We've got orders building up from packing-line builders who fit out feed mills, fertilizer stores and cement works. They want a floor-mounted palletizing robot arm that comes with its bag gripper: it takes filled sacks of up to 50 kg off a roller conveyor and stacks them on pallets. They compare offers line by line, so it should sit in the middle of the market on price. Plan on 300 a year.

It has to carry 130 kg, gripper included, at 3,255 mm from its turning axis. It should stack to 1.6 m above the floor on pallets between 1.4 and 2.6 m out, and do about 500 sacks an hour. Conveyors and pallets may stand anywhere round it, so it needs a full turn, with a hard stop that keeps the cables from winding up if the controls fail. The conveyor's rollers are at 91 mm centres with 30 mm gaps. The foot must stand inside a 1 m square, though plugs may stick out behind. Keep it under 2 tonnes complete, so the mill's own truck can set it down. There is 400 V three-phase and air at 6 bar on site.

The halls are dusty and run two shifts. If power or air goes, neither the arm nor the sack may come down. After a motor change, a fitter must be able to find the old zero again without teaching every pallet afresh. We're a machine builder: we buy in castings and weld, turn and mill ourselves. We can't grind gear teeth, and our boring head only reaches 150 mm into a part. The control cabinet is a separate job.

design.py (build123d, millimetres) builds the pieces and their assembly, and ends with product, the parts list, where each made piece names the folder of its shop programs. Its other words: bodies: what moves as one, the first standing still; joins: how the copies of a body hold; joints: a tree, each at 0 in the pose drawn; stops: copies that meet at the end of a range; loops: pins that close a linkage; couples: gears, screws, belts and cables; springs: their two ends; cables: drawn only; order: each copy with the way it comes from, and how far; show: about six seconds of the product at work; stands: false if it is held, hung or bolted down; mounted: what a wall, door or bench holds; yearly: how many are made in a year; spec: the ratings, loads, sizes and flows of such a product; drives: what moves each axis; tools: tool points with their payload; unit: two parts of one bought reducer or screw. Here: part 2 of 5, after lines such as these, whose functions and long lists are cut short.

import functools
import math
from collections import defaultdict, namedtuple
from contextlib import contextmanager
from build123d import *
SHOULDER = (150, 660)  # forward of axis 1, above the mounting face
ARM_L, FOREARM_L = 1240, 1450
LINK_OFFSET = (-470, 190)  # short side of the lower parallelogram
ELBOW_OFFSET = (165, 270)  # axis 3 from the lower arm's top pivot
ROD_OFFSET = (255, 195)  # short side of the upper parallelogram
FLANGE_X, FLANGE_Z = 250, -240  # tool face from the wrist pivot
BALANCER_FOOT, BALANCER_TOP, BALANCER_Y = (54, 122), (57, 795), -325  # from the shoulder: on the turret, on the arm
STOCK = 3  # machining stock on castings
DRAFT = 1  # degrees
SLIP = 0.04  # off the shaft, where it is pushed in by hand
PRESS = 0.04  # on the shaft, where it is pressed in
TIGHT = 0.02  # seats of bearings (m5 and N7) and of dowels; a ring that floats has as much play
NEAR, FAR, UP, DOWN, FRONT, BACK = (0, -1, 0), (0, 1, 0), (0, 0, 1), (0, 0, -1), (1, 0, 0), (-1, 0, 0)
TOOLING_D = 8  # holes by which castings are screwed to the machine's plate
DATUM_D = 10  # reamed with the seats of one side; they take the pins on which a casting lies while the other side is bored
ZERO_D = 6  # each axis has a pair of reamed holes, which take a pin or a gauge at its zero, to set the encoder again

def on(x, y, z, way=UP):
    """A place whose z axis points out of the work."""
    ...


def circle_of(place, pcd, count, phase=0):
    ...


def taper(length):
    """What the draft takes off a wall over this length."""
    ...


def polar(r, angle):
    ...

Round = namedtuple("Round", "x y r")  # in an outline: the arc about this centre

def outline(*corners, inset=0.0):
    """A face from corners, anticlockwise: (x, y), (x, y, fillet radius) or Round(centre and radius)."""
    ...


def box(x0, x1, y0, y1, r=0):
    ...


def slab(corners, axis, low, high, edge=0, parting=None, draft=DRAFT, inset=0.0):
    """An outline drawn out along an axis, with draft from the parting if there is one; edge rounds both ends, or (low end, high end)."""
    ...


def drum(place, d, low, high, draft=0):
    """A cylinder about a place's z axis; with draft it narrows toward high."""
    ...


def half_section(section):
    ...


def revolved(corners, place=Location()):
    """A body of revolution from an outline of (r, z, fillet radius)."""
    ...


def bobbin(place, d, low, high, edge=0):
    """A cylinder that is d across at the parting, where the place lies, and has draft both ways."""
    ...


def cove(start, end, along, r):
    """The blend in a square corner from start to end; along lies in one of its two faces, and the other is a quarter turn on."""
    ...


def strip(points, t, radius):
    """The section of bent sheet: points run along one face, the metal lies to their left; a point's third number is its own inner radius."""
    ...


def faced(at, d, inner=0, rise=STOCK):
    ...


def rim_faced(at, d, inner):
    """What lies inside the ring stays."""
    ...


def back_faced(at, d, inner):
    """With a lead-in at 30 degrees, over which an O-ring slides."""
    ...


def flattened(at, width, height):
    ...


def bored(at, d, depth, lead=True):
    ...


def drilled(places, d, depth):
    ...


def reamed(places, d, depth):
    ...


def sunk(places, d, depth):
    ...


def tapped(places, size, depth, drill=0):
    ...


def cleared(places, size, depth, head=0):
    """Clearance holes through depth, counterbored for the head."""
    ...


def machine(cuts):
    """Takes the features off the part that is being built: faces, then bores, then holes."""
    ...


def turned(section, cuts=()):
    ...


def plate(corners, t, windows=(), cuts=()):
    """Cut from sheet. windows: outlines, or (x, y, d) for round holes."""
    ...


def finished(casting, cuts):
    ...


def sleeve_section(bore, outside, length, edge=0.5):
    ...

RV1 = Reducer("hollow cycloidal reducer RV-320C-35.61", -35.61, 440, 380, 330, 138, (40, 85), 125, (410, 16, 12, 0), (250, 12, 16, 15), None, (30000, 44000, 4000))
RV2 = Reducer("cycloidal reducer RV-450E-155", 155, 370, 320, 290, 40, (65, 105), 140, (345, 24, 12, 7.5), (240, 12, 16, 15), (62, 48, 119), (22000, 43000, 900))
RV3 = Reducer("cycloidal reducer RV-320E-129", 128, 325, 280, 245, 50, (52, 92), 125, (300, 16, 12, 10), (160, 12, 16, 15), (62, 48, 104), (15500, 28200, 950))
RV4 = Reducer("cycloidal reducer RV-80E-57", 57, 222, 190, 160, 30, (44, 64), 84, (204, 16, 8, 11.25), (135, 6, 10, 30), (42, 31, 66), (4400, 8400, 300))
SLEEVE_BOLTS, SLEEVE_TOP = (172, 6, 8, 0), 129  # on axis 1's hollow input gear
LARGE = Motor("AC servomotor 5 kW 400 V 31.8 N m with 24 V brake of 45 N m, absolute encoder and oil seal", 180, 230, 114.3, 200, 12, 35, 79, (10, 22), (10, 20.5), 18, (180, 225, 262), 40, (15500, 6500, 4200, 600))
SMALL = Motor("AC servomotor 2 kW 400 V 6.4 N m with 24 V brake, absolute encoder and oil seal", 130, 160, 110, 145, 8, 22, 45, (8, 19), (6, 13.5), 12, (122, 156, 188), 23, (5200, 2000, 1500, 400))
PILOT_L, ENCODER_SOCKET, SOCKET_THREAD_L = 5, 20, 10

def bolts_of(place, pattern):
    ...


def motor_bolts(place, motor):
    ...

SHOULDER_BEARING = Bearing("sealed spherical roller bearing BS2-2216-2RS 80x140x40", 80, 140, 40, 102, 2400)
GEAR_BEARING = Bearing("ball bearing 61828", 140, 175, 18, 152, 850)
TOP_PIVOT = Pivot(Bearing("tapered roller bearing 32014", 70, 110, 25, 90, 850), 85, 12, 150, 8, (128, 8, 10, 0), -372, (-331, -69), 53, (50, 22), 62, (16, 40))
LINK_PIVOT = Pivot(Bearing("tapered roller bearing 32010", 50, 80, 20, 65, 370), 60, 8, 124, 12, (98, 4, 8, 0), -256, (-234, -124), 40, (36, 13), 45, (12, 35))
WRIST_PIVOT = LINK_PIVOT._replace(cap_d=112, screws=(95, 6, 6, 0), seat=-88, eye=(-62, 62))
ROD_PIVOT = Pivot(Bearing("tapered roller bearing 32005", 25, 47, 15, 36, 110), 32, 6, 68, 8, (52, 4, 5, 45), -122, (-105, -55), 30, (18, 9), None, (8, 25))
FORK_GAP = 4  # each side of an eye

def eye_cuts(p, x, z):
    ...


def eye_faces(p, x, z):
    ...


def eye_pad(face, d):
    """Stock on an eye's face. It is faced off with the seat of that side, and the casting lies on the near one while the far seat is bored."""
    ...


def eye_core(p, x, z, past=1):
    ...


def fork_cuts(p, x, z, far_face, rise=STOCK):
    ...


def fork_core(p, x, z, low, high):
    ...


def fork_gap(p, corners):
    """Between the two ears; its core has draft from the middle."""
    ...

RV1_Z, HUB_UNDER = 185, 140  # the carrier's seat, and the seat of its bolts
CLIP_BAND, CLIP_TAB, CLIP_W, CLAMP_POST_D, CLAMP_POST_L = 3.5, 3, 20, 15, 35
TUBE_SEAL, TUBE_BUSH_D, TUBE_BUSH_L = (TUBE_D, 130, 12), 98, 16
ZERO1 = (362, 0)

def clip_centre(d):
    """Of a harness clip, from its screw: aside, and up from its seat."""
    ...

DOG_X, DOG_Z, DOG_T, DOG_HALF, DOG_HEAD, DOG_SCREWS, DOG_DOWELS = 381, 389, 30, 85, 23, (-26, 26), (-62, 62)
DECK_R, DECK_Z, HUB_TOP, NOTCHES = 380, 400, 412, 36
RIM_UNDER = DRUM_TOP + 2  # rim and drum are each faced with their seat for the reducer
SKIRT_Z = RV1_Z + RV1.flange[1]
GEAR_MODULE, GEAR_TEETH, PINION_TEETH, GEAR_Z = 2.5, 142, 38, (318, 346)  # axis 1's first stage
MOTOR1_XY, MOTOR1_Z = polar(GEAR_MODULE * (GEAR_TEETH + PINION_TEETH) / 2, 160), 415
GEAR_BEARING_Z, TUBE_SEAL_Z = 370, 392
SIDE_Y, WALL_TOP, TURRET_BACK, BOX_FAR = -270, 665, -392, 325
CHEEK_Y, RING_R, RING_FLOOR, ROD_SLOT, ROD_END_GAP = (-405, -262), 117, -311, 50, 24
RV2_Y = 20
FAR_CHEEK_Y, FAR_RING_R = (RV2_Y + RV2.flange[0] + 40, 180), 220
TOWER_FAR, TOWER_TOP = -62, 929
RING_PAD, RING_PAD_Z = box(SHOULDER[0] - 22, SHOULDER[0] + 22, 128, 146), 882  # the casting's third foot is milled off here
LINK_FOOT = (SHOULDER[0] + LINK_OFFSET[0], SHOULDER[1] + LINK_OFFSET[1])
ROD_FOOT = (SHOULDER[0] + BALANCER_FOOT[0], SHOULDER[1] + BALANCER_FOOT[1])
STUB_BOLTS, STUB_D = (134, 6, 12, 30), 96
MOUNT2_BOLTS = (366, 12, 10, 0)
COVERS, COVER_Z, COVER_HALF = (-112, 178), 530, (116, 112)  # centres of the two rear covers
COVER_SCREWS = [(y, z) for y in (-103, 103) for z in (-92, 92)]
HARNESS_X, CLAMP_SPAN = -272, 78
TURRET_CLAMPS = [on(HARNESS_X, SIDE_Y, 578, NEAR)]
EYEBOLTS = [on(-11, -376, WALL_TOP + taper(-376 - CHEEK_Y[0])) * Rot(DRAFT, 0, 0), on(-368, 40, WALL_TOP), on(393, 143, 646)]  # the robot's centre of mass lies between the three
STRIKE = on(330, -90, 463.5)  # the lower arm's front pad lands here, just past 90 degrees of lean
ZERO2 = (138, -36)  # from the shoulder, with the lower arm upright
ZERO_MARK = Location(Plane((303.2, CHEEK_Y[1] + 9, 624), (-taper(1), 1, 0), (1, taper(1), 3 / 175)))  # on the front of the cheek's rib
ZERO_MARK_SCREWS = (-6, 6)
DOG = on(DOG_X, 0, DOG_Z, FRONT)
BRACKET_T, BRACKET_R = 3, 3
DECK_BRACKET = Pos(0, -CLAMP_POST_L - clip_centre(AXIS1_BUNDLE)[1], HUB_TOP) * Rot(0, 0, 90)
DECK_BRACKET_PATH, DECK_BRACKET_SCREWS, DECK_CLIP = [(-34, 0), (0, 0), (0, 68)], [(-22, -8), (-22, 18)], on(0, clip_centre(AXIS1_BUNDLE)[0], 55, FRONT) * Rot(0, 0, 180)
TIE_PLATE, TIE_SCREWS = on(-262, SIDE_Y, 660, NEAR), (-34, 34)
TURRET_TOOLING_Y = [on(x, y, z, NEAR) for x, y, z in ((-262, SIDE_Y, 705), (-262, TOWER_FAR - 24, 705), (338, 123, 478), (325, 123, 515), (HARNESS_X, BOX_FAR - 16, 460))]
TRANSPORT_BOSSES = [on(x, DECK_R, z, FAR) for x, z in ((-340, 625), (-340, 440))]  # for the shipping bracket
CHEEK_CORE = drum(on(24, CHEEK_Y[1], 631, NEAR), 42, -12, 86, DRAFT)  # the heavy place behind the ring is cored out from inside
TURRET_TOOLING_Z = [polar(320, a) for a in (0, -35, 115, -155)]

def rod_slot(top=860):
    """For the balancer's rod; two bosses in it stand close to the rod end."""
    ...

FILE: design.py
@functools.cache
def turret_casting():
    sx, sz = SHOULDER
    motor, axis2 = Pos(*MOTOR1_XY), on(sx, 0, sz, FAR)
    tower = [(-165, 700, 40), (-212, 852, 30), (-328, 942, 22), (TURRET_BACK, 865, 14)]
    with BuildPart() as turret:
        add(revolved([(58, HUB_TOP), (58, TUBE_SEAL_Z + 9), (62, TUBE_SEAL_Z + 9), (62, 385), (84.5, 385), (84.5, 367), (104, 367, 4), (110, 378, 8), (187, 378, 4), (187, SKIRT_Z - STOCK), (230, SKIRT_Z - STOCK, 3),
                      (232, 378, 12), (352, 378, 8), (359, RIM_UNDER - STOCK), (DECK_R - 0.7, RIM_UNDER - STOCK), (DECK_R, DECK_Z), (112, DECK_Z, 10), (100, HUB_TOP, 6)]))  # deck, rim and gear case
        add([Rot(0, 0, 360 * k / NOTCHES) * slab(box(DECK_R - 13, DECK_R + 5, -15, 15, 4), "z", RIM_UNDER - STOCK - 1, 383, parting=RIM_UNDER - STOCK - 1, draft=2) for k in range(2, NOTCHES - 1)], mode=Mode.SUBTRACT)
        add(slab(box(334, DOG_X + STOCK, -DOG_HALF - 2, DOG_HALF + 2, 3), "z", RIM_UNDER - STOCK, DOG_Z + DOG_HEAD, parting=DECK_Z - 3))  # pad for the dog
        add(drum(STRIKE, 72, DECK_Z - 1 - STRIKE.position.Z, 0, DRAFT))
        add([drum(on(*MOTOR1_XY, 380, DOWN), 146, 0, 380 - SKIRT_Z + STOCK, DRAFT), drum(motor, 238, 380, MOTOR1_Z + STOCK, DRAFT)])
        add(slab(box(TURRET_BACK + 1, -150, SIDE_Y + 1, BOX_FAR - 1, 8), "z", 395, 409))  # floor of the rear box
        add(slab([(TURRET_BACK, 394, 4), (30, 394), (30, WALL_TOP), (-150, WALL_TOP, 30), *tower], "y", SIDE_Y, SIDE_Y + 16, (5, 3)))  # near wall
        add(slab([(TURRET_BACK + 1, 760), (-186, 760), *tower[1:]], "y", SIDE_Y + 8, LINK_PIVOT.eye[0] - FORK_GAP, (0, 3), inset=1))
        add(slab([(TURRET_BACK + 1, 400), (-330, 400), (-330, 600, 40), (-190, 660, 30), (-180, 745, 30), *tower[1:]], "y", TOWER_FAR - 24, TOWER_FAR, 4))  # the link's far ear
        add(drum(on(LINK_FOOT[0], 0, LINK_FOOT[1], FAR), 104, LINK_PIVOT.eye[1] + FORK_GAP, TOWER_FAR - 10))
        add(slab([(SIDE_Y + 6, 396), (BOX_FAR, 396, 4), (BOX_FAR, WALL_TOP - 5, 8), (TOWER_FAR - 6, WALL_TOP - 5), (TOWER_FAR - 6, 790), (SIDE_Y + 6, 790)], "x", TURRET_BACK + 0.5, TURRET_BACK + 18))  # rear wall
        add(slab(box(TURRET_BACK + 2, -346, TOWER_FAR - 10, BOX_FAR - 2, 6), "z", WALL_TOP - 24, WALL_TOP - 6))
        add(drum(EYEBOLTS[1], 44, -44, 0))
        add(slab([(TURRET_BACK + 2, 397), (-60, 397), (-60, 430), (-300, WALL_TOP - 7, 30), (TURRET_BACK + 2, WALL_TOP - 7)], "y", BOX_FAR - 16, BOX_FAR - 0.5, 3))
        add([drum(boss, 36, BOX_FAR - DECK_R - 4, 0) for boss in TRANSPORT_BOSSES])
        cheek = [(-34, 395), (320, 395, 6), Round(*ROD_FOOT, 42), (157, 781, 14), Round(sx, sz, RING_R), (30, WALL_TOP, 6), (-40, WALL_TOP, 4), (-40, 612, 6), (16, 596, 12), (-22, 420, 20), (-34, 402)]
        add(slab(cheek, "y", *CHEEK_Y, (4, 3), CHEEK_Y[1], inset=-taper(CHEEK_Y[1] - CHEEK_Y[0])))  # near cheek
        add(slab([(280, 470), (306, 470), (303, 645, 8), (250, 645)], "y", CHEEK_Y[1] - 4, CHEEK_Y[1] + 20, (0, 3), CHEEK_Y[1]))  # rib for the shoulder's zero
        add([cove((-225, SIDE_Y, DECK_Z), (-15, SIDE_Y, DECK_Z), UP, 20), cove((-21, SIDE_Y, 424), (13, SIDE_Y, 582), (-0.9775, 0, 0.211), 20)])
        add(slab([(-68, 395), (372, 395, 4), Round(sx, sz, FAR_RING_R)], "y", FAR_CHEEK_Y[0] - STOCK + 1, FAR_CHEEK_Y[0] + 24, (5, 3)))  # far cheek
        add(slab(RING_PAD, "z", 870, RING_PAD_Z))
        add(slab(box(TURRET_BACK, 0, -300, 0), "z", TOWER_TOP, 1000), mode=Mode.SUBTRACT)
        add(drum(axis2, 2 * FAR_RING_R - 33, FAR_CHEEK_Y[0] - STOCK, FAR_CHEEK_Y[1] + STOCK, DRAFT))
        add(slab([(350, 556), (368, 556), (415, 600, 20), (415, 646, 4), (350, 646)], "y", FAR_CHEEK_Y[0] - STOCK + 0.5, 165, 3))  # for the third eyebolt
        add([slab([(140, 396), (290, 396), (290, 420, 10), (178, 560, 10), (140, 560)], "x", x, x + 18, 3) for x in (-66, 348)])  # its buttresses
        add(slab(box(-60, 365, 135, 288, 6), "z", 395.5, 409))
        pocket = slab([(4, 437, 20), (296, 428, 20), (258, 600, 14), (40, 600, 14)], "y", CHEEK_Y[0] - 1, -290, (0, 14), parting=CHEEK_Y[0], draft=2).cut(drum(axis2, 2 * RING_R, -420, -280))
        add(pocket, mode=Mode.SUBTRACT)
        add(revolved([(0, -RING_FLOOR + STOCK), (85, -RING_FLOOR + STOCK), (97, 1 - CHEEK_Y[0]), (0, 1 - CHEEK_Y[0])], on(sx, 0, sz, NEAR)), mode=Mode.SUBTRACT)
        add(CHEEK_CORE, mode=Mode.SUBTRACT)
        add([drum(axis2, STUB_D - 2 * STOCK, -330, -250), drum(axis2, RV2.body_d - 2 * STOCK, 100, 200)], mode=Mode.SUBTRACT)
        add(rod_slot(), mode=Mode.SUBTRACT)
        link_foot = on(LINK_FOOT[0], 0, LINK_FOOT[1], FAR)
        add([fork_core(LINK_PIVOT, *LINK_FOOT, -280, -90), drum(link_foot, 80, -92, -50), drum(link_foot, LINK_PIVOT.cap_d + 6, -280, LINK_PIVOT.seat - STOCK)], mode=Mode.SUBTRACT)
        add(slab(box(HARNESS_X - 43, HARNESS_X + 43, 435, 540, 14), "y", SIDE_Y - 1, SIDE_Y + 17), mode=Mode.SUBTRACT)  # the harness's window
        add([slab(box(y - 88, y + 88, COVER_Z - 90, COVER_Z + 90, 14), "x", TURRET_BACK - 1, TURRET_BACK + 19) for y in COVERS[1:]]
            + [slab(box(COVERS[0] - 88, TOWER_FAR - 30, COVER_Z - 90, COVER_Z + 90, 14), "x", TURRET_BACK - 1, TURRET_BACK + 19), slab(box(-226, -100, 682, 764, 16), "x", TURRET_BACK - 1, TURRET_BACK + 19)], mode=Mode.SUBTRACT)
        add(drum(Location(), 374, 250, 300), mode=Mode.SUBTRACT)
        add([drum(motor, 112, 310, 378), drum(motor, LARGE.pilot - 2 * STOCK, 370, 430), drum(Location(), 374, 300, 378).cut(drum(Location(), 230, 290, 380)), drum(Location(), 116, 405, 430)], mode=Mode.SUBTRACT)
    return turret.part


def clamp_screws(places):
    return [p * Pos(x, 0, 0) for p in places for x in (-CLAMP_SPAN / 2, CLAMP_SPAN / 2)]


ROD_PIN_D, ROD_LOCK_Y, ROD_LOCK_TILT = 25, -378, 45
ROD_PIN_LOCK = on(ROD_FOOT[0], ROD_LOCK_Y, ROD_FOOT[1], UP) * Rot(0, ROD_LOCK_TILT, 0)  # on the pin's axis; the screw that lies along it enters a hole in the pin
VENT1 = on(*polar(150, 20), DECK_Z)  # each grease room has its nipple on one side of the reducer and its outlet on the other
TURRET_DATUM = reamed(circle_of(on(SHOULDER[0], FAR_CHEEK_Y[1], SHOULDER[1], FAR), MOUNT2_BOLTS[0], 1, -75), DATUM_D, 16)
TURRET_CUTS = (
    faced(on(0, 0, SKIRT_Z, DOWN), 466, 370) + bored(on(0, 0, SKIRT_Z, DOWN), RV1.body_d, 42) + rim_faced(on(0, 0, RIM_UNDER, DOWN), 792, 660)
    + bored(on(0, 0, 367, DOWN), GEAR_BEARING.d + TIGHT, 22) + bored(on(0, 0, 389, DOWN), 162, 2, False) + bored(on(0, 0, 391, DOWN), TUBE_SEAL[1], 13)
    + faced(on(*MOTOR1_XY, MOTOR1_Z), 240, LARGE.pilot - 2 * STOCK) + bored(on(*MOTOR1_XY, MOTOR1_Z), LARGE.pilot, 38)
    + faced(on(SHOULDER[0], RING_FLOOR, SHOULDER[1], NEAR), 168, STUB_D - 2 * STOCK) + bored(on(SHOULDER[0], RING_FLOOR, SHOULDER[1], NEAR), STUB_D, 50)
    + faced(on(SHOULDER[0], FAR_CHEEK_Y[1], SHOULDER[1], FAR), 2 * FAR_RING_R - 32, RV2.body_d - 2 * STOCK) + bored(on(SHOULDER[0], FAR_CHEEK_Y[1], SHOULDER[1], FAR), RV2.body_d, 59)
    + back_faced(on(SHOULDER[0], FAR_CHEEK_Y[0], SHOULDER[1], NEAR), RV2.flange_d + 4, RV2.body_d)
    + fork_cuts(LINK_PIVOT, *LINK_FOOT, -92) + flattened(DOG, 2 * DOG_HALF + 8, 2 * DOG_HEAD + 8)
    + tapped(bolts_of(on(0, 0, SKIRT_Z, DOWN), RV1.case_bolts), 12, 24) + tapped(motor_bolts(on(*MOTOR1_XY, MOTOR1_Z), LARGE), 12, 22)
    + tapped(bolts_of(on(SHOULDER[0], RING_FLOOR, SHOULDER[1], NEAR), STUB_BOLTS), 12, 28)
    + tapped(bolts_of(on(SHOULDER[0], FAR_CHEEK_Y[0], SHOULDER[1], NEAR), RV2.case_bolts), 12, 24) + tapped(bolts_of(on(SHOULDER[0], FAR_CHEEK_Y[1], SHOULDER[1], FAR), MOUNT2_BOLTS), 10, 20)
    + reamed([on(ROD_FOOT[0], CHEEK_Y[0], ROD_FOOT[1], NEAR)], ROD_PIN_D, 148) + tapped([ROD_PIN_LOCK * Pos(0, 0, 42.5)], 8, 33, 36)
    + tapped([on(TURRET_BACK + 0.5, y + a, COVER_Z + b, BACK) for y in COVERS for a, b in COVER_SCREWS], 6, 11)
    + tapped(clamp_screws(TURRET_CLAMPS), 6, 19) + tapped([TIE_PLATE * Pos(x, 0) for x in TIE_SCREWS], 6, 19)
    + tapped(EYEBOLTS + TRANSPORT_BOSSES, 20, 34) + tapped([DOG * Pos(y, 0) for y in DOG_SCREWS], 16, 33) + reamed([DOG * Pos(y, 0) for y in DOG_DOWELS], 20 - TIGHT, 32) + tapped([VENT1], 8, 26)
    + reamed([on(*ZERO1, RIM_UNDER, DOWN)], ZERO_D, 2 * DOG_HEAD + 2) + reamed([on(SHOULDER[0] + ZERO2[0], CHEEK_Y[1] - 4, SHOULDER[1] + ZERO2[1], NEAR)], ZERO_D, 27)
    + tapped([DECK_BRACKET * Pos(*xy) for xy in DECK_BRACKET_SCREWS], 6, 11) + tapped([ZERO_MARK * Pos(0, z) for z in ZERO_MARK_SCREWS], 4, 6) + TURRET_DATUM
    + drilled([on(x, y, 412) for x, y in TURRET_TOOLING_Z], TOOLING_D, 36) + drilled(TURRET_TOOLING_Y, TOOLING_D, 30)
)


def make_turret():
    return finished(turret_casting(), TURRET_CUTS)


def make_rear_cover():
    return plate(box(-COVER_HALF[0], COVER_HALF[0], -COVER_HALF[1], COVER_HALF[1], 6), 2, [(y, z, 6.6) for y, z in COVER_SCREWS])


def make_deck_bracket():
    """Its clip holds the harness on axis 1 and turns with the turret, so that no twist or pull reaches a plug"""
    with BuildPart() as bracket:
        add(slab(strip(DECK_BRACKET_PATH, BRACKET_T, BRACKET_R), "y", -20, 48))
        add([drum(Pos(*xy), 6.6, -1, 4) for xy in DECK_BRACKET_SCREWS] + [drum(DECK_CLIP, 6.6, -4, 1)], mode=Mode.SUBTRACT)
    return bracket.part


def make_zero_mark():
    """Points at the lower arm's hub."""
    return plate([(-9, -12, 2), (33, -12, 2), (33, 12, 2), (-9, 12, 2)], 3, [(0, z, 4.5) for z in ZERO_MARK_SCREWS])


def make_tie_plate():
    """The harness's sleeve is tied to it."""
    return plate([(-44, -10, 4), (44, -10, 4), (39, 80, 4), (-28, 80, 4)], 3, [(x, 0, 6.6) for x in TIE_SCREWS] + [box(x - 2.5, x + 2.5, 20, 32, 2) for x in (-28, 28)])

def gear_outline(teeth, module, backlash):
    """Involute teeth at 20 degrees, with a gap on the x axis."""
    pitch, pressure = teeth * module / 2, math.radians(20)
    base, tip, root = pitch * math.cos(pressure), pitch + module, pitch - 1.25 * module
    half = lambda r: (math.pi * module / 2 - backlash) / (2 * pitch) + math.tan(pressure) - pressure - (math.tan(a := math.acos(min(base / r, 1))) - a)
    edges = []
    for k in range(teeth):
        middle = 2 * math.pi * (k + 0.5) / teeth
        spot = lambda r, side, shift=0: Vector(*polar(r, math.degrees(middle + shift + side * half(r))))
        edges += [Edge.make_three_point_arc(spot(root, -1), spot(pitch, -1), spot(tip, -1)), Edge.make_line(spot(tip, -1), spot(tip, 1)),
                  Edge.make_three_point_arc(spot(tip, 1), spot(pitch, 1), spot(root, 1)), Edge.make_line(spot(root, 1), spot(root, -1, 2 * math.pi / teeth))]
    return Face(Wire(edges))


def geared(section, teeth, low, high, cuts=()):
    with BuildPart() as gear:
        revolve(half_section(section), Axis.Z)
        add(drum(Location(), GEAR_MODULE * (teeth + 4), low, high).cut(Solid.extrude(Pos(0, 0, low) * gear_outline(teeth, GEAR_MODULE, BACKLASH), (0, 0, high - low))), mode=Mode.SUBTRACT)
        machine(cuts)
    return gear.part


BACKLASH, GEAR_FOOT = 0.12, RV1_Z + SLEEVE_TOP
GEAR_TIP, PINION_TIP = GEAR_MODULE * (GEAR_TEETH + 2), GEAR_MODULE * (PINION_TEETH + 2)
GEAR_SECTION = [(150, GEAR_FOOT, 0.5), (196, GEAR_FOOT, 1), (196, GEAR_Z[0]), (GEAR_TIP, GEAR_Z[0]), (GEAR_TIP, GEAR_Z[1]), (150, GEAR_Z[1]), (150, GEAR_BEARING_Z, 0.5), (GEAR_BEARING.bore + TIGHT, GEAR_BEARING_Z),
                (GEAR_BEARING.bore + TIGHT, GEAR_BEARING_Z + GEAR_BEARING.width, 1), (116, GEAR_BEARING_Z + GEAR_BEARING.width, 1), (116, GEAR_FOOT + 5), (150, GEAR_FOOT + 5)]
GEAR_CUTS = cleared(bolts_of(Pos(0, 0, GEAR_Z[1]), SLEEVE_BOLTS), 8, GEAR_Z[1] - GEAR_FOOT) + drilled(circle_of(Pos(0, 0, GEAR_Z[1]), 265, 12), 25, 30)
PINION_Z = MOTOR1_Z - LARGE.shaft_l
PINION_SECTION = [(LARGE.shaft, PINION_Z - 0.5, 0.5), (LARGE.shaft + 8, PINION_Z - 0.5), (LARGE.shaft + 8, GEAR_Z[0] - 2), (PINION_TIP, GEAR_Z[0] - 2), (PINION_TIP, GEAR_Z[1] + 2), (56, GEAR_Z[1] + 2),
                  (56, MOTOR1_Z - PILOT_L - 2, 1), (LARGE.shaft, MOTOR1_Z - PILOT_L - 2, 1)]
PINION_WASHER_SECTION = sleeve_section(11, LARGE.shaft + 7, 5)


def make_centre_gear():
    return geared(GEAR_SECTION, GEAR_TEETH, *GEAR_Z, GEAR_CUTS)


def make_pinion():
    with BuildPart() as pinion:
        add(geared(PINION_SECTION, PINION_TEETH, GEAR_Z[0] - 2, GEAR_Z[1] + 2))
        add(slab(box(0, LARGE.key[1] + 0.3, -LARGE.key[0] / 2, LARGE.key[0] / 2), "z", PINION_Z - 1, MOTOR1_Z), mode=Mode.SUBTRACT)  # DIN 6885 keyway
    return pinion.part


def make_pinion_washer():
    return turned(PINION_WASHER_SECTION)


ARM_NEAR, ARM_FAR = -215, -30
BEARING_SUNK, BEARING_FLOAT = 2, 0.5  # below the arm's face; before the pin's shoulder
STUB_SHOULDER, STUB_JOURNAL = RING_FLOOR - ARM_NEAR - BEARING_SUNK + BEARING_FLOAT, SHOULDER_BEARING.bore - TIGHT
STUB_END = STUB_SHOULDER - SHOULDER_BEARING.width - 3.5
STUB_SECTION = [(0, STUB_END), (STUB_JOURNAL, STUB_END, 1.5), (STUB_JOURNAL, STUB_SHOULDER), (STUB_D - SLIP, STUB_SHOULDER, 1), (STUB_D - SLIP, 0), (164, 0, 0.5), (164, 18, 1), (0, 18)]
STUB_CUTS = cleared(bolts_of(Pos(0, 0, 18), STUB_BOLTS), 12, 18, 9) + tapped([Pos(0, 0, 18)], 12, 20)


def make_shoulder_pin():
    """Carries the lower arm on the side away from the reducer; the bearing floats on it."""
    return turned(STUB_SECTION, STUB_CUTS)


MOUNT2_H = 62
MOUNT2_SECTION = [(300, -8, 1), (RV2.body_d - SLIP, -8, 1), (RV2.body_d - SLIP, 0), (392, 0, 1), (392, 18, 2), (250, 18), (236, MOUNT2_H, 2), (LARGE.pilot, MOUNT2_H, 1), (LARGE.pilot, 30), (200, 30), (224, 2), (300, 2)]
GREASE2, VENT2 = Pos(0, -135, 18), Pos(0, 135, 18)
MOUNT2_CUTS = cleared(bolts_of(Pos(0, 0, 18), MOUNT2_BOLTS), 10, 18) + tapped(motor_bolts(Pos(0, 0, MOUNT2_H), LARGE), 12, 22) + tapped([GREASE2, VENT2], 8, 19)


def make_shoulder_motor_mount():
    """Closes the shoulder's grease room"""
    return turned(MOUNT2_SECTION, MOUNT2_CUTS)


# ---------------------------------------------------------------- lower arm; its z runs from the shoulder to the top pivot
ARM_PARTING, ARM_WALL, ARM_HUB_R, ARM_STEP_Y, ARM_TOP_Y = -120, 14, 158, -288, -364
ARM_REAR, ARM_FRONT, ARM_BEND_Z, ARM_KNEE, ARM_STEP_Z = -62, 158, 800, (174, 1068), 746
ARM_OUTLINE = [Round(0, 0, ARM_HUB_R), (ARM_FRONT, ARM_BEND_Z, 400), (*ARM_KNEE, 50), Round(0, ARM_L, 84), (ARM_REAR, 1172, 14), (ARM_REAR, 315, 150)]
ARM_WINDOWS = [box(0, 96, 390, 570, 46), box(0, 108, 860, 1040, 52)]  # for the core, on the far side
ARM_TOOLING = [(0, 230), (110, 230), (0, 660), (110, 660)]
PAD_SCREWS = (-20, 20)
RAISED, OVALS, OVAL_SIZE = 1.5, (388, 838), (81, 78)  # pads for a user's fittings; half sizes
REAR_HOLES = [(y, z + dz) for z in OVALS for y, dz in ((-88, 53), (-195, 0), (-88, -53))]
FRONT_HOLES = [(y, z + dz) for z in (364, 814) for y, dz in ((-73, 53), (-175, 0), (-73, -53))]


def arm_side(x, y, z):
    """A place on the lower arm's drafted rear or front face."""
    out, lean = math.copysign(1, x), math.copysign(math.tan(math.radians(DRAFT)), y - ARM_PARTING)
    return Location(Plane((x - out * lean * (y - ARM_PARTING), y, z), (-out * lean, 1, 0), (out, lean, 0)))


PADS = [arm_side(ARM_REAR, -160, 508), arm_side(ARM_FRONT, -90, 188)]
REAR_SCREWS = [arm_side(ARM_REAR - RAISED, y, z) for y, z in REAR_HOLES]
FRONT_SCREWS = [arm_side(ARM_FRONT + max(z - ARM_BEND_Z, 0) * (ARM_KNEE[0] - ARM_FRONT) / (ARM_KNEE[1] - ARM_BEND_Z), y, z) for y, z in FRONT_HOLES]


def arm_near_cut(offset):
    """All that lies on the near side of the arm: below the step, and over the slope above it."""
    step = slab([(-300, -300), (300, -300), (300, 1000), (112, ARM_STEP_Z, 10), (-8, ARM_STEP_Z, 10), (-300, 1090)], "y", -420, ARM_NEAR + offset, (0, 6), parting=-420, draft=3, inset=-10 - offset)
    slope = slab([(-420, 600), (ARM_STEP_Y + offset, 600), (ARM_STEP_Y + offset, 835, 150), (ARM_TOP_Y + offset, 1065, 60), (ARM_TOP_Y + offset, 1400), (-420, 1400)], "x", -300, 300)
    return step, slope


@functools.cache
def arm_body():
    step, slope = arm_near_cut(0)
    with BuildPart() as arm:
        add(slab(ARM_OUTLINE, "y", -380, ARM_FAR, (0, 7), ARM_PARTING))
        add(slope, mode=Mode.SUBTRACT)
        add(step, mode=Mode.SUBTRACT)
        for low, high in ((ARM_TOP_Y - 1, ARM_STEP_Y + 1), (ARM_NEAR - 0.1, ARM_NEAR + 0.1)):  # the near face's edges, above and below the step
            flanks = [e for f in arm.faces() if abs(f.normal_at().Y) < 0.03 for e in f.edges()]
            fillet([e for f in arm.faces() if f.normal_at().Y < -0.3 for e in f.edges() if low < e.center().Y < high and e in flanks], 5)
        skin = slab(ARM_OUTLINE, "y", -380, ARM_FAR, parting=ARM_PARTING, inset=-RAISED)
        add([skin & Solid.extrude(Plane.YZ.offset(ARM_REAR + 6) * Pos(-125, z) * Face(Wire([Edge.make_ellipse(*OVAL_SIZE)])), (-30, 0, 0)) for z in OVALS])
        add(skin & slab(box(-258, -112, 1002, 1050, 4), "x", ARM_FRONT, 200))
        add(drum(on(0, 0, ARM_L, NEAR), 158, -ARM_TOP_Y - 5, -TOP_PIVOT.seat + 2.5, DRAFT))
        add(drum(on(0, 0, 0, FAR), 2 * ARM_HUB_R - 6, ARM_FAR - 12, RV2_Y + 5, DRAFT))
    return arm.part


@functools.cache
def arm_room():
    (step, slope), seat_end = arm_near_cut(ARM_WALL), ARM_NEAR + SHOULDER_BEARING.width + BEARING_SUNK
    with BuildPart() as room:
        add(slab([*ARM_OUTLINE[:3], (135, 1150, 30), (-20, 1150, 30), (ARM_REAR, 1100, 30), ARM_OUTLINE[5]], "y", -380, ARM_FAR - ARM_WALL, (0, 8), ARM_PARTING, inset=ARM_WALL))
        add([slope, step], mode=Mode.SUBTRACT)
        add([drum(on(0, 0, 0, FAR), 182, -230, seat_end + 9), drum(on(BALANCER_TOP[0], 0, BALANCER_TOP[1], FAR), 86, -300, -218)], mode=Mode.SUBTRACT)  # bosses for the bearing and the balancer's pin
        add([drum(on(0, 0, 0, FAR), 190, -60, -4), drum(on(0, 0, 0, FAR), 120, -10, 60), drum(on(0, 0, 0, FAR), SHOULDER_BEARING.d - 14, -250, seat_end + 17), drum(on(0, 0, 0, FAR), SHOULDER_BEARING.d - 2 * STOCK, -250, seat_end - STOCK)])
        add([slab(w, "y", -60, 10) for w in ARM_WINDOWS])
    return room.part


@functools.cache
def arm_gap():
    """Between the ears at the top."""
    low, high = TOP_PIVOT.eye[0] - FORK_GAP, TOP_PIVOT.eye[1] + FORK_GAP
    with BuildPart() as gap:
        add(slab([(-110, 1062), (-28, 1160, 10), (170, 1160), (170, 1400), (-110, 1400)], "y", low, high))
        add(slab([(60, 1150), (180, 1150), (180, 1190), (72, 1204, 6)], "y", low - 1, high + 1), mode=Mode.SUBTRACT)
        add(drum(on(0, 0, ARM_L, FAR), 170, low, high))
        add(fork_core(TOP_PIVOT, 0, ARM_L, -410, 10))
    return gap.part


BALANCER_SEAT, EYE_PIN_D, EYE_PIN_SEAT = on(BALANCER_TOP[0], ARM_STEP_Y + 2.5, BALANCER_TOP[1], NEAR), 50, 36
ARM_DATUM = on(60, ARM_FAR - 2, 1090, FAR)  # a rest and a pin, cut with the reducer's seat
ARM_CUTS = (
    bored(on(0, RV2_Y + 5, 0, FAR), RV2.carrier_d, 5) + bored(on(0, ARM_NEAR, 0, NEAR), SHOULDER_BEARING.d - PRESS, SHOULDER_BEARING.width + BEARING_SUNK)
    + fork_cuts(TOP_PIVOT, 0, ARM_L, ARM_FAR) + faced(BALANCER_SEAT, 108, rise=9) + bored(BALANCER_SEAT, EYE_PIN_D, EYE_PIN_SEAT)
    + tapped([BALANCER_SEAT * Pos(0, 0, -EYE_PIN_SEAT)], 20, 39) + tapped(bolts_of(on(0, RV2_Y, 0, FAR), RV2.carrier_bolts), 16, 34)
    + tapped([p * Pos(0, s, 0) for p in PADS for s in PAD_SCREWS], 8, 21) + tapped(REAR_SCREWS, 6, 12, 14)
    + tapped(FRONT_SCREWS, 6, 8) + reamed([on(ZERO2[0], ARM_NEAR, ZERO2[1], NEAR)], ZERO_D, 10) + faced(ARM_DATUM, 36) + reamed([ARM_DATUM], DATUM_D, ARM_WALL)
    + drilled([on(x, ARM_NEAR, z, NEAR) for x, z in ARM_TOOLING], TOOLING_D, ARM_WALL + 3) + drilled([on(x, ARM_FAR, z, FAR) for x, z in ARM_TOOLING], TOOLING_D, ARM_WALL + 3)
)


def make_lower_arm():
    with BuildPart() as arm:
        add(arm_body())
        add([arm_room(), arm_gap()], mode=Mode.SUBTRACT)
        machine(ARM_CUTS)
    return arm.part


PAD_SIZE, PAD_PLATE_T = (60, 72, 34), 2
PAD_OUTLINE = box(-PAD_SIZE[0] / 2, PAD_SIZE[0] / 2, -PAD_SIZE[1] / 2, PAD_SIZE[1] / 2, 2)
PAD_CUTS = drilled([Pos(0, s, PAD_SIZE[2]) for s in PAD_SCREWS], 13, PAD_SIZE[2] + 1) + sunk([Pos(0, s, PAD_SIZE[2]) for s in PAD_SCREWS], 20, 20)
PAD_SLEEVE_SECTION = [(9, 0), (12.8, 0, 0.5), (12.8, 14), (19, 14), (19, 16, 0.5), (9, 16)]


def make_stop_pad():
    return plate(PAD_OUTLINE, PAD_SIZE[2], cuts=PAD_CUTS)


def make_pad_plate():
    """Under the front pad."""
    return plate(box(-48, 48, -52, 52, 3), PAD_PLATE_T, [(0, s, 9) for s in PAD_SCREWS])


def make_pad_sleeve():
    """Takes the screw's force off the plastic"""
    return turned(PAD_SLEEVE_SECTION)


# ---------------------------------------------------------------- rear link; its z runs from the lower pivot to the upper
LINK_REAR, LINK_FRONT, LINK_EYE_R, LINK_PARTING, LINK_WEB = -104, -8, 56, -210, 20
LINK_MID = (LINK_REAR + LINK_FRONT) / 2
LINK_OUTLINE = [Round(0, 0, LINK_EYE_R), (LINK_FRONT, 160, 60), (LINK_FRONT, ARM_L - 160, 60), Round(0, ARM_L, LINK_EYE_R), (LINK_REAR, ARM_L - 138, 50), (LINK_REAR, 138, 50)]
LINK_CLAMPS = [on(LINK_MID, LINK_PIVOT.eye[0], z, NEAR) for z in (282, 1000)]
GUARD_Z, GUARD_SCREWS = (308, 976), (335, 642, 949)
LINK_TOOLING, LINK_PAD_D = [(LINK_MID, 430), (LINK_MID, 810)], 102
LINK_FACES = eye_faces(LINK_PIVOT, 0, 0) + eye_faces(LINK_PIVOT, 0, ARM_L)
LINK_DATUMS = [on(LINK_MID, LINK_PARTING - LINK_WEB / 2, z, NEAR) for z in (200, ARM_L - 200)]


@functools.cache
def link_body():
    near, far = LINK_PIVOT.eye
    recess = [(10, 72, 8), (LINK_FRONT - 15, 156, 60), (LINK_FRONT - 15, ARM_L - 156, 60), (10, ARM_L - 72, 8), (-60, ARM_L - 68, 8), (LINK_REAR + 15, ARM_L - 142, 40), (LINK_REAR + 15, 142, 40), (-60, 68, 8)]
    with BuildPart() as link:
        add(slab(LINK_OUTLINE, "y", near, far, (2, 4), LINK_PARTING))
        add(slab(recess, "y", near - 1, LINK_PARTING - LINK_WEB / 2, (0, 5), near, 2), mode=Mode.SUBTRACT)
        add(slab(recess, "y", LINK_PARTING + LINK_WEB / 2, far + 1, (5, 0), far, 1.5), mode=Mode.SUBTRACT)
        add([eye_pad(face, LINK_PAD_D) for face in LINK_FACES])
    return link.part


LINK_CUTS = (eye_cuts(LINK_PIVOT, 0, 0) + eye_cuts(LINK_PIVOT, 0, ARM_L) + tapped(clamp_screws(LINK_CLAMPS + [on(LINK_MID, LINK_PIVOT.eye[0], z, NEAR) for z in GUARD_SCREWS]), 6, 14)
             + drilled([on(x, LINK_PARTING - LINK_WEB / 2, z, NEAR) for x, z in LINK_TOOLING], TOOLING_D, LINK_WEB + 2)
             + [c for face in LINK_FACES for c in faced(face, LINK_PAD_D + 2, LINK_PIVOT.bearing.d - 2 * STOCK)] + reamed(LINK_DATUMS, DATUM_D, LINK_WEB + 2))


def make_rear_link():
    with BuildPart() as link:
        add(link_body())
        add([eye_core(LINK_PIVOT, 0, z) for z in (0, ARM_L)], mode=Mode.SUBTRACT)
        machine(LINK_CUTS)
    return link.part


GUARD_T, GUARD_R, GUARD_H = 1.5, 2, 38
GUARD_PATH = [(-47, 0), (-27, 0), (-21, GUARD_H, 12), (21, GUARD_H, 12), (27, 0), (47, 0)]
CLAMP_T, LINER_T = 6, 15
CLAMP_POST_SECTION = sleeve_section(6.6, CLAMP_POST_D, CLAMP_POST_L)


def make_harness_guard():
    with BuildPart() as guard:
        add(slab(strip(GUARD_PATH, GUARD_T, GUARD_R), "y", *GUARD_Z))
        add([drum(Pos(x, z), 6.6, -1, 3) for x in (-CLAMP_SPAN / 2, CLAMP_SPAN / 2) for z in GUARD_SCREWS], mode=Mode.SUBTRACT)
    return guard.part


def make_clamp_bar():
    return plate([Round(CLAMP_SPAN / 2, 0, 12), Round(-CLAMP_SPAN / 2, 0, 12)], CLAMP_T, [(x, 0, 6.6) for x in (-CLAMP_SPAN / 2, CLAMP_SPAN / 2)])


def make_clamp_liner():
    """Fills the link's recess, so that the bar squeezes the harness"""
    return plate(box(-25, 25, -12, 12, 2), LINER_T)


def make_clamp_post():
    return turned(CLAMP_POST_SECTION)


# ---------------------------------------------------------------- elbow housing, about axis 3
BOWL_R, BOWL_Y, RV3_Y, ELBOW_PARTING = 179, (-283, -146), -138, -152
TOP_XZ = (-ELBOW_OFFSET[0], -ELBOW_OFFSET[1])
TAIL_XZ = (TOP_XZ[0] + LINK_OFFSET[0], TOP_XZ[1] + LINK_OFFSET[1])
TAIL_Y, TAIL_WEB_Y, TAIL_TOP = (-252, -135), (-232, -216), ((-50, 173), (-548, 9))
TAIL_HOLES = [(-447, -80), (-402, -94), (-460, -126), (-415, -140)]
TAIL_SLOPE = math.degrees(math.atan2(TAIL_TOP[0][1] - TAIL_TOP[1][1], TAIL_TOP[0][0] - TAIL_TOP[1][0]))
BRACKET_SEAT = Pos(TAIL_TOP[1][0], ELBOW_PARTING, TAIL_TOP[1][1]) * Rot(0, -TAIL_SLOPE, 0) * Rot(DRAFT, 0, 0) * Pos(0, -ELBOW_PARTING, 0)
BRACKET_SCREWS = [(x, -160) for x in (30, 85)]
ROD_FORK_FAR = -32
LUG_TOP, LUG_FLOOR, LUG_HOLES = 182, -154, [(158, 140), (150, 172)]  # with the holes in the tail they hold the casting to the machine's plate
ZERO3_Y = -133  # above axis 3, with the forearm level
GREASE3_Y = -266  # it opens behind the reducer's end, clear of the O-ring, half way between two case bolts; the outlet is in the motor mount
GREASE3 = on(0, GREASE3_Y, 0, UP) * Rot(0, 136.25, 0) * Pos(0, 0, BOWL_R - taper(ELBOW_PARTING - GREASE3_Y)) * Rot(DRAFT, 0, 0)
PIVOT_PLUG = on(TOP_XZ[0], -280, TOP_XZ[1], UP) * Rot(0, 215, 0) * Pos(0, 0, 80 - taper(ELBOW_PARTING + 280))  # the top pivot is greased here
TAIL_POCKET, BOWL_POCKET = [(-160, 112, 8), (-522, -4, 10), (-488, -124, 20), (-325, -172, 16)], [(-186, -10, 6), (-296, -184, 10), (-130, -178, 8), (-172, -90, 100)]  # on the far side


@functools.cache
def elbow_casting():
    (tx, tz), (px, pz), (ux, uz), axis3 = TOP_XZ, TAIL_XZ, ROD_OFFSET, on(0, 0, 0, FAR)
    seat, rod_near = RV3_Y - RV3.flange[1], ROD_PIVOT.seat - 2.5
    shield = [Round(0, 0, BOWL_R), (-323, -182, 16), (-296, -204, 20), (-243, -209, 30), Round(tx, tz, 70), (-88, -181, 26)]
    bowl = slab(shield, "y", *BOWL_Y, (10, 3), ELBOW_PARTING)
    with BuildPart() as housing:
        add(bowl)
        add(slab([(*TAIL_TOP[0], 0), (*TAIL_TOP[1], 6), (-572, -120, 6), (-318, -194, 6), (-150, -100)], "y", *TAIL_Y, 4, ELBOW_PARTING))
        add(slab([Round(px, pz, 69), (-574, -122, 30), (-515, -135, 7), (-548, 4, 7), (-590, -13, 30)], "y", LINK_PIVOT.seat - 2.5, -93, 4, ELBOW_PARTING))  # fork for the rear link
        add(bobbin(on(tx, ELBOW_PARTING, tz, FAR), 160, *(y - ELBOW_PARTING for y in TOP_PIVOT.eye), 3))
        flare = revolved([(60, 280), (106, 280), (106, 283.5), (76.5, 286, 26), (76.5, 322), (60, 322)], on(tx, 0, tz, NEAR))
        add(flare & slab(shield, "y", -330, -270, parting=-270, inset=9))
        lug = slab([(-70, 100), (165, 45), (178, 62), (216, 135), (209, 227, 6), (16, LUG_TOP, 20), (-16, LUG_TOP, 40), (-70, 164)], "y", -250, -120, (0, 2), ELBOW_PARTING)
        add(lug.split(Plane((205, -126, 222), z_dir=(-0.62, 0.64, -0.46)), Keep.TOP))  # the gusset under the rod's lug
        add(slab([Round(ux, uz, 43), (200, 225, 8), (151, 96, 6), (178, 59, 6)], "y", rod_near, ROD_FORK_FAR, 3, rod_near))
        add(slab([(82, 180, 6), (167, 89, 6), (185, 205, 9)], "y", -260, LUG_FLOOR, parting=-260), mode=Mode.SUBTRACT)
        add(slab([(-124, 138, 12), (-540, 0, 12), (-492, -128, 60), (-316, -178, 24)], "y", TAIL_Y[0] - 1, TAIL_WEB_Y[0], (0, 9), TAIL_Y[0], 14).cut(bowl), mode=Mode.SUBTRACT)
        add([slab(TAIL_POCKET, "y", TAIL_WEB_Y[1], TAIL_Y[1] + 1, (6, 0), TAIL_Y[1] + 1), slab(BOWL_POCKET, "y", BOWL_Y[0] + 18, BOWL_Y[1] + 14, (3, 0), BOWL_Y[1] + 14)], mode=Mode.SUBTRACT)
        add(revolved([(0, BOWL_Y[0] + 16), (RV3.body_d / 2 - STOCK - 0.7, BOWL_Y[0] + 16), (RV3.body_d / 2 - STOCK, seat + STOCK), (164.5, seat + STOCK), (166.5, -115), (0, -115)], axis3), mode=Mode.SUBTRACT)
        add(fork_gap(LINK_PIVOT, [Round(px, pz, 80), (px - 80, pz - 90), (px + 128, pz - 90), (px + 60, pz + 22, 10), (px + 30, pz + 90)]), mode=Mode.SUBTRACT)
        add(fork_gap(ROD_PIVOT, [(ux - 37, uz + 60), (ux - 39, uz), (176, 30), (330, 30), (330, uz + 60)]), mode=Mode.SUBTRACT)
        add([eye_core(TOP_PIVOT, tx, tz), fork_core(LINK_PIVOT, px, pz, -275, -78), fork_core(ROD_PIVOT, ux, uz, -140, -17)], mode=Mode.SUBTRACT)
    return housing.part


RV3_SEAT = on(0, RV3_Y - RV3.flange[1], 0, FAR)
TAIL_SPOTS, LUG_SPOTS = [on(x, TAIL_WEB_Y[0], z, NEAR) for x, z in TAIL_HOLES], [on(x, LUG_FLOOR, z, NEAR) for x, z in LUG_HOLES]
ELBOW_HOLDS = drilled(TAIL_SPOTS[1:], 6, 18) + drilled(LUG_SPOTS[1:], 6, 36)
ELBOW_DATUMS = reamed(TAIL_SPOTS[:1], 6, 20) + reamed(LUG_SPOTS[:1], 6, 38)  # 640 apart: the seats that are bored from the two sides line up within 0.03
ELBOW_CUTS = (
    faced(RV3_SEAT, 328, RV3.body_d - 2 * STOCK) + bored(RV3_SEAT, RV3.body_d, 35) + eye_cuts(TOP_PIVOT, *TOP_XZ) + fork_cuts(LINK_PIVOT, *TAIL_XZ, -93) + fork_cuts(ROD_PIVOT, *ROD_OFFSET, ROD_FORK_FAR)
    + tapped(bolts_of(RV3_SEAT, (*RV3.case_bolts[:3], -RV3.case_bolts[3])), 12, 34, 56) + tapped([BRACKET_SEAT * Pos(x, y, 0) for x, y in BRACKET_SCREWS], 8, 14)
    + tapped([GREASE3], 8, 12, 46) + tapped([PIVOT_PLUG], 8, 14, 30) + reamed([on(0, ZERO3_Y, LUG_TOP)], ZERO_D, 20)
)


def make_elbow_housing():
    return finished(elbow_casting(), ELBOW_HOLDS + ELBOW_DATUMS + ELBOW_CUTS)


BRACKET_PATH = [(-175, 0), (-125, 0), (-125, 148, 50), (-238, 148, 50), (-238, 70)]
SADDLE_X, SADDLE_HALF, SADDLE_TOP, BUNDLE_D = 50, 28, (-181.5, 148), 36
SADDLE_CLIP = on(SADDLE_X + clip_centre(BUNDLE_D)[0], -125, 62, FAR) * Rot(0, 0, 180)  # on its far leg


def make_harness_bracket():
    """A saddle: the harness is tied over it on its way to the forearm."""
    rear, front = SADDLE_X - SADDLE_HALF, SADDLE_X + SADDLE_HALF
    leg = [(-12, -1), (-12, 88), (-rear, 88), (-rear, 160), (-front, 160), (-front, 93), (-122, 76, 5), (-100, 26), (-100, -1)]
    with BuildPart() as bracket:
        add(slab(strip(BRACKET_PATH, BRACKET_T, BRACKET_R), "y", -125, -12))
        add(slab(leg, "x", -250, -120), mode=Mode.INTERSECT)
        add([slab(box(y, y + 60, 60, 200), "x", -250, -200) for y in (-rear, -front - 60)], mode=Mode.SUBTRACT)
        add([drum(Pos(y, -x), 9, -1, 4) for x, y in BRACKET_SCREWS] + [drum(Rot(0, 0, -90) * SADDLE_CLIP, 6.6, -4, 1)], mode=Mode.SUBTRACT)
    return bracket.part


SADDLE_LOOP = [(-SADDLE_HALF, -BRACKET_T), (SADDLE_HALF, -BRACKET_T), (SADDLE_HALF, 0), Round(0, BUNDLE_D / 2, BUNDLE_D / 2), (-SADDLE_HALF, 0)]


# ---------------------------------------------------------------- forearm; its x runs from axis 3 to the wrist pivot
FOREARM_ROWS = [(0, 15, 150, 158), (120, 15, 149, 149), (240, 15, 145, 131), (360, 15, 139, 109), (480, 13, 131, 89), (600, 3, 119, 78), (720, -16, 105, 73),
                (840, -36, 91, 70), (960, -50, 79, 68), (1080, -57, 70, 66), (1200, -59, 63, 65), (1320, -59, 60, 64), (1440, -59, 59, 63)]  # x, near, far, half depth
FOREARM_WALL, HUB_R, HUB_FAR, LEDGE_Y, HUB_FLOOR = 10, 152, 156, -24, -104
FOREARM_WINDOW = [Round(268, 18, 38), (232, -20, 20), Round(322, -2, 28)]
FOREARM_HATCHES = [(box(x - 70, x + 70, -27, 27, 26), y) for x, y in ((620, 85), (1190, 40))]  # on the far side, for the core and the harness
PLUG_NOTCH = box(126, HUB_FAR + 35, -42, 42, 14)  # in the hub's rim behind motor 3: room for its plug and the fingers on the nut
WRIST_PAD_D, WRIST_EYE_FACE = 128, eye_faces(WRIST_PIVOT, FOREARM_L, 0)[0]
FOREARM_DATUM = WRIST_EYE_FACE * Pos(-53, 0)
MOUNT3_BOLTS, MOUNT3_T, MOUNT3_PILOT = (238, 4, 10, 0), 28, 214


def forearm_loft(rows, inset, radius):
    sections = []
    for x, near, far, half in rows:
        near, far, half = near + inset, far - inset, half - inset
        lean = half * math.tan(math.radians(1.5))
        sections.append(Plane.YZ.offset(x) * outline((near, 0), (near + lean, -half, radius), (far - lean, -half, radius), (far, 0), (far - lean, half, radius), (near + lean, half, radius)).outer_wire())
    return Solid.make_loft(sections)


@functools.cache
def forearm_body():
    axis3 = on(0, 0, 0, FAR)
    with BuildPart() as forearm:
        add(forearm_loft(FOREARM_ROWS, 0, 12))
        add(revolved([(0, RV3_Y - 5), (HUB_R, RV3_Y - 5, 3), (HUB_R, -10, 60), (162, 20, 30), (162, HUB_FAR, 6), (0, HUB_FAR)], axis3))
        flare = revolved([(140, -50), (HUB_R - 1, -50), (160, 12, 55), (226, 19), (226, 30), (140, 30)], axis3)
        add(flare & slab([(0, -140), (240, -116), (240, 116), (0, 140)], "y", -60, 40))
        add(revolved([(0, WRIST_PIVOT.eye[0]), (70, WRIST_PIVOT.eye[0], 3), (70, WRIST_PIVOT.eye[1], 3), (0, WRIST_PIVOT.eye[1])], on(FOREARM_L, 0, 0, FAR)))
        add(eye_pad(WRIST_EYE_FACE, WRIST_PAD_D))
    return forearm.part


@functools.cache
def forearm_room():
    axis3 = on(0, 0, 0, FAR)
    with BuildPart() as room:
        add(forearm_loft(FOREARM_ROWS, FOREARM_WALL, 6))
        add([drum(axis3, 310, -20, 170), drum(on(FOREARM_L, 0, 0, FAR), 112, -80, 80)], mode=Mode.SUBTRACT)
        add(revolved([(0, RV3_Y - 40), (36, RV3_Y - 40), (36, HUB_FLOOR + STOCK), (134, HUB_FLOOR + STOCK, 10), (134, LEDGE_Y - 22, 10), (MOUNT3_PILOT / 2 - STOCK, LEDGE_Y - 22), (MOUNT3_PILOT / 2 - STOCK, LEDGE_Y + STOCK), (136, LEDGE_Y + STOCK), (138, HUB_FAR + 35), (0, HUB_FAR + 35)], axis3))
        add(slab(box(40, 125, -60, 60, 20), "x", 100, 170))  # the harness's way from the motor into the arm
        add([slab(FOREARM_WINDOW, "y", -20, 40), slab(PLUG_NOTCH, "x", -172, -110)])
        add([slab(hatch, "y", y, y + 70) for hatch, y in FOREARM_HATCHES])
    return room.part


# The casting is in T6. Each hub screw is drawn to 80 kN: 170 MPa under its washer, and together they hold 11500 N m by friction.
LEDGE, HUB_BOLTS = on(0, LEDGE_Y, 0, FAR), bolts_of(on(0, HUB_FLOOR + STOCK, 0, FAR), RV3.carrier_bolts)
FOREARM_CLIPS = [  # seat and size: before the motor's plugs, where the harness enters the arm, and where it leaves it
    (on(0, HUB_FAR - 1, 0, FAR) * Rot(0, 0, 149) * Pos(147, 0), 36), (on(0, HUB_FAR - 1, 0, FAR) * Rot(0, 0, 278) * Pos(147, 0) * Rot(0, 0, 180), 32), (on(1290, 59, -28, FAR) * Rot(0, 0, -90), 32)]
FOREARM_CUTS = (
    bored(on(0, RV3_Y - 5, 0, NEAR), RV3.carrier_d, 5) + faced(LEDGE, 266, MOUNT3_PILOT - 2 * STOCK) + bored(LEDGE, MOUNT3_PILOT, 8) + eye_cuts(WRIST_PIVOT, FOREARM_L, 0)
    + cleared(HUB_BOLTS, 16, HUB_FLOOR + STOCK - RV3_Y) + sunk(HUB_BOLTS, 33, STOCK) + tapped(bolts_of(LEDGE, MOUNT3_BOLTS), 10, 25)
    + sunk([seat * Pos(0, 0, 2) for seat, _ in FOREARM_CLIPS], 18, 2) + tapped([seat for seat, _ in FOREARM_CLIPS], 6, 15) + reamed([on(0, ZERO3_Y, HUB_R)], ZERO_D, 12)
    + faced(WRIST_EYE_FACE, WRIST_PAD_D + 2, WRIST_PIVOT.bearing.d - 2 * STOCK) + reamed([FOREARM_DATUM], DATUM_D, 14)
)

def make_forearm():
    with BuildPart() as forearm:
        add(forearm_body())
        add([forearm_room(), eye_core(WRIST_PIVOT, FOREARM_L, 0)], mode=Mode.SUBTRACT)
        machine(FOREARM_CUTS)
    return forearm.part


MOUNT3_SECTION = [(LARGE.pilot, -6, 1), (MOUNT3_PILOT - SLIP, -6, 1), (MOUNT3_PILOT - SLIP, 0), (262, 0, 1), (262, MOUNT3_T, 1), (LARGE.pilot, MOUNT3_T, 1)]
VENT3 = Pos(98, 0, MOUNT3_T)
MOUNT3_CUTS = tapped([VENT3], 8, 16, MOUNT3_T + 6.5) + cleared(bolts_of(Pos(0, 0, MOUNT3_T), MOUNT3_BOLTS), 10, MOUNT3_T, 11) + tapped(motor_bolts(Pos(0, 0, MOUNT3_T), LARGE), 12, 20, 23)


def make_elbow_motor_mount():
    """Closes the elbow's grease room"""
    return turned(MOUNT3_SECTION, MOUNT3_CUTS)


# ---------------------------------------------------------------- upper rod; bent to clear the forearm's hub
ROD_BEND, ROD_HALF, ROD_EYE_R = (266, 72), 30, 34
ROD_Y = sum(ROD_PIVOT.eye) / 2


@functools.cache
def rod_body():
    (bx, bz), (near, far) = ROD_BEND, ROD_PIVOT.eye
    rise, fall = bz / bx, bz / (FOREARM_L - bx)
    band = lambda half, x0, x1, r: [(x0, x0 * rise - half, r), (bx + 2, bz - half, 90), (x1, (FOREARM_L - x1) * fall - half, r), (x1, (FOREARM_L - x1) * fall + half, r), (bx - 2, bz + half, 90), (x0, x0 * rise + half, r)]
    with BuildPart() as rod:
        add(slab(band(ROD_HALF, 0, FOREARM_L, 0), "y", near + 1, far - 1, 4, ROD_Y))
        for x in (0, FOREARM_L):
            add([drum(on(x, ROD_Y, 0, way), 2 * ROD_EYE_R, 0, far - ROD_Y + STOCK, DRAFT) for way in (NEAR, FAR)])
        add(slab(band(ROD_HALF - 9, 50, FOREARM_L - 50, 10), "y", near, near + 13, (0, 5), near, 8), mode=Mode.SUBTRACT)
        add(slab(band(ROD_HALF - 9, 50, FOREARM_L - 50, 10), "y", far - 13, far, (5, 0), far, 8), mode=Mode.SUBTRACT)
    return rod.part


# Each eye's near face, near seat and the bore through its rib are cut in one clamping, and are the datums for its far seat.
ROD_CUTS = ([c for x in (0, FOREARM_L) for face in eye_faces(ROD_PIVOT, x, 0) for c in faced(face, 2 * ROD_EYE_R + 2)]
            + [c for x in (0, FOREARM_L) for c in eye_cuts(ROD_PIVOT, x, 0) + bored(on(x, ROD_Y - 3, 0, NEAR), ROD_PIVOT.bearing.d - 2 * STOCK, 7, False)])


def make_upper_rod():
    return finished(rod_body(), ROD_CUTS)


# ---------------------------------------------------------------- wrist, about its pivot
WRIST_HALF, WRIST_FRONT, WRIST_TOP, RV4_Z, MOTOR4_Z = 100, 368, 122, FLANGE_Z + 28, -85
WRIST_UNDER = RV4_Z + RV4.flange[1]
MOUNT4_Z, MOUNT4_BOLTS, MOUNT4_NECK = (-126, -112), (176, 4, 6, 0), 161
NECK_BORE = MOUNT4_NECK + 2  # bored with the mount's seat, up past the motor's flange
WRIST_FLANGE_R, WRIST_WINDOW = 113, box(192, 284, -4, 103, 22)
WRIST_COVER_SCREWS = [(y, z) for y in (-90, 90) for z in (-115, -8)]


@functools.cache
def wrist_casting():
    (ux, uz), axis4, under = ROD_OFFSET, Pos(FLANGE_X, 0), WRIST_UNDER - STOCK
    side = [Round(0, 0, 78), (164, under - 2, 24), (280, under - 2), (292, -135), (WRIST_FRONT + 2, -135), (WRIST_FRONT + 2, 7), (300, WRIST_TOP, 6), (195, WRIST_TOP, 30)]
    rod_near, rod_far = ROD_PIVOT.seat - 2.5, ROD_FORK_FAR - 3
    with BuildPart() as wrist:
        add(slab(side, "y", -WRIST_HALF, WRIST_HALF, 3, 0, inset=-taper(WRIST_HALF / 2)))
        add(slab(box(-100, WRIST_FRONT, under, 200), "y", -200, 200), mode=Mode.INTERSECT)  # cores form the flat front and underside
        add(fork_gap(WRIST_PIVOT, [(-100, -200), (126, -200), (126, -118, 4), (62, -91, 3), (66, -76, 3), (135, -94, 10), (149, 60, 40), (195, 135), (-100, 135)]), mode=Mode.SUBTRACT)  # for the forearm
        add(slab([(163, -96, 4), (400, -96), (400, 107), (200, 107, 10), (167, 54, 30)], "y", -82, 82, parting=0, inset=-taper(82)), mode=Mode.SUBTRACT)  # for the motor
        add(drum(axis4, 2 * WRIST_FLANGE_R, under, -110) & slab(box(0, 500, -160, -116), "y", -WRIST_HALF - 20, WRIST_HALF + 20, parting=0))
        add(slab([(187, WRIST_TOP - 6, 5), (298, WRIST_TOP - 6, 5), Round(ux, uz, 43)], "y", rod_near, ROD_FORK_FAR, 3, ROD_FORK_FAR))
        add(slab([(-121, WRIST_TOP), (-98, 12), (-98, WRIST_TOP)], "x", ux - 10, ux + 10) & slab(box(ux - 9, ux + 9, 0, 130), "y", -125, -98, parting=-98))
        add(slab([(rod_far, WRIST_TOP - 4), (92, WRIST_TOP - 4), (rod_far, 205)], "x", 215, 235) & slab(box(217, 233, 100, 220), "y", rod_far, 95, parting=0))
        add(fork_gap(ROD_PIVOT, box(170, 320, 145, 260)), mode=Mode.SUBTRACT)
        add([drum(on(FLANGE_X, 0, -160), RV4.body_d - 2 * STOCK + 1, 0, MOUNT4_Z[1] - STOCK + 160, DRAFT), drum(on(FLANGE_X, 0, -130), NECK_BORE - 2 * STOCK + 1, 0, 40, DRAFT)], mode=Mode.SUBTRACT)
        add([fork_core(WRIST_PIVOT, 0, 0, -118, 118), fork_core(ROD_PIVOT, ux, uz, -140, -17)], mode=Mode.SUBTRACT)
        add(slab(WRIST_WINDOW, "y", WRIST_HALF - 1, WRIST_FLANGE_R, (0, 2), WRIST_HALF - 1, inset=-14))  # the harness's way in, with its collar
        add(slab(WRIST_WINDOW, "y", 70, WRIST_FLANGE_R + 15, parting=70), mode=Mode.SUBTRACT)
    return wrist.part


RV4_SEAT = on(FLANGE_X, 0, WRIST_UNDER, DOWN)
WRIST_CLIP = on(148, WRIST_HALF, 26, FAR) * Rot(0, 0, -90)
WRIST_CUTS = (
    faced(RV4_SEAT, 228, RV4.body_d - 2 * STOCK) + bored(RV4_SEAT, RV4.body_d, MOUNT4_Z[1] - WRIST_UNDER) + bored(on(FLANGE_X, 0, MOUNT4_Z[1], DOWN), NECK_BORE, MOTOR4_Z + SMALL.flange_t + 2 - MOUNT4_Z[1])
    + fork_cuts(WRIST_PIVOT, 0, 0, WRIST_HALF, rise=12) + fork_cuts(ROD_PIVOT, *ROD_OFFSET, ROD_FORK_FAR)
    + tapped(bolts_of(RV4_SEAT, RV4.case_bolts), 8, 18) + tapped(bolts_of(on(FLANGE_X, 0, MOUNT4_Z[1], DOWN), MOUNT4_BOLTS), 6, 11)
    + tapped([on(WRIST_FRONT, y, z, FRONT) for y, z in WRIST_COVER_SCREWS], 6, 14) + tapped([WRIST_CLIP], 6, 15) + reamed([on(FLANGE_X, WRIST_FLANGE_R, -134, FAR)], ZERO_D, 10)
)


def make_wrist_housing():
    return finished(wrist_casting(), WRIST_CUTS)


MOUNT4_SECTION = [(SMALL.pilot, MOUNT4_Z[0], 1), (RV4.body_d - SLIP, MOUNT4_Z[0], 0.5), (RV4.body_d - SLIP, MOUNT4_Z[1], 1), (MOUNT4_NECK, MOUNT4_Z[1]), (MOUNT4_NECK, MOTOR4_Z, 1), (SMALL.pilot, MOTOR4_Z, 1)]
GREASE4 = Pos(73.5, 0, MOTOR4_Z)
MOUNT4_CUTS = tapped([GREASE4], 8, 16, MOTOR4_Z - MOUNT4_Z[0] + 2) + cleared(bolts_of(on(0, 0, MOUNT4_Z[0], DOWN), MOUNT4_BOLTS), 6, 14, 7) + tapped(motor_bolts(Pos(0, 0, MOTOR4_Z), SMALL), 8, 16)


def make_wrist_motor_mount():
    """The motor goes up into the wrist on it"""
    return turned(MOUNT4_SECTION, MOUNT4_CUTS)


def make_wrist_cover():
    return plate(box(-98, 98, -132, 6, 4), 2, [(y, z, 6.6) for y, z in WRIST_COVER_SCREWS])


WRIST_FLANGE_Y = -40
WRIST_BRACKET_PATH = [(-100, 0), (WRIST_FLANGE_Y, 0), (WRIST_FLANGE_Y, 44)]
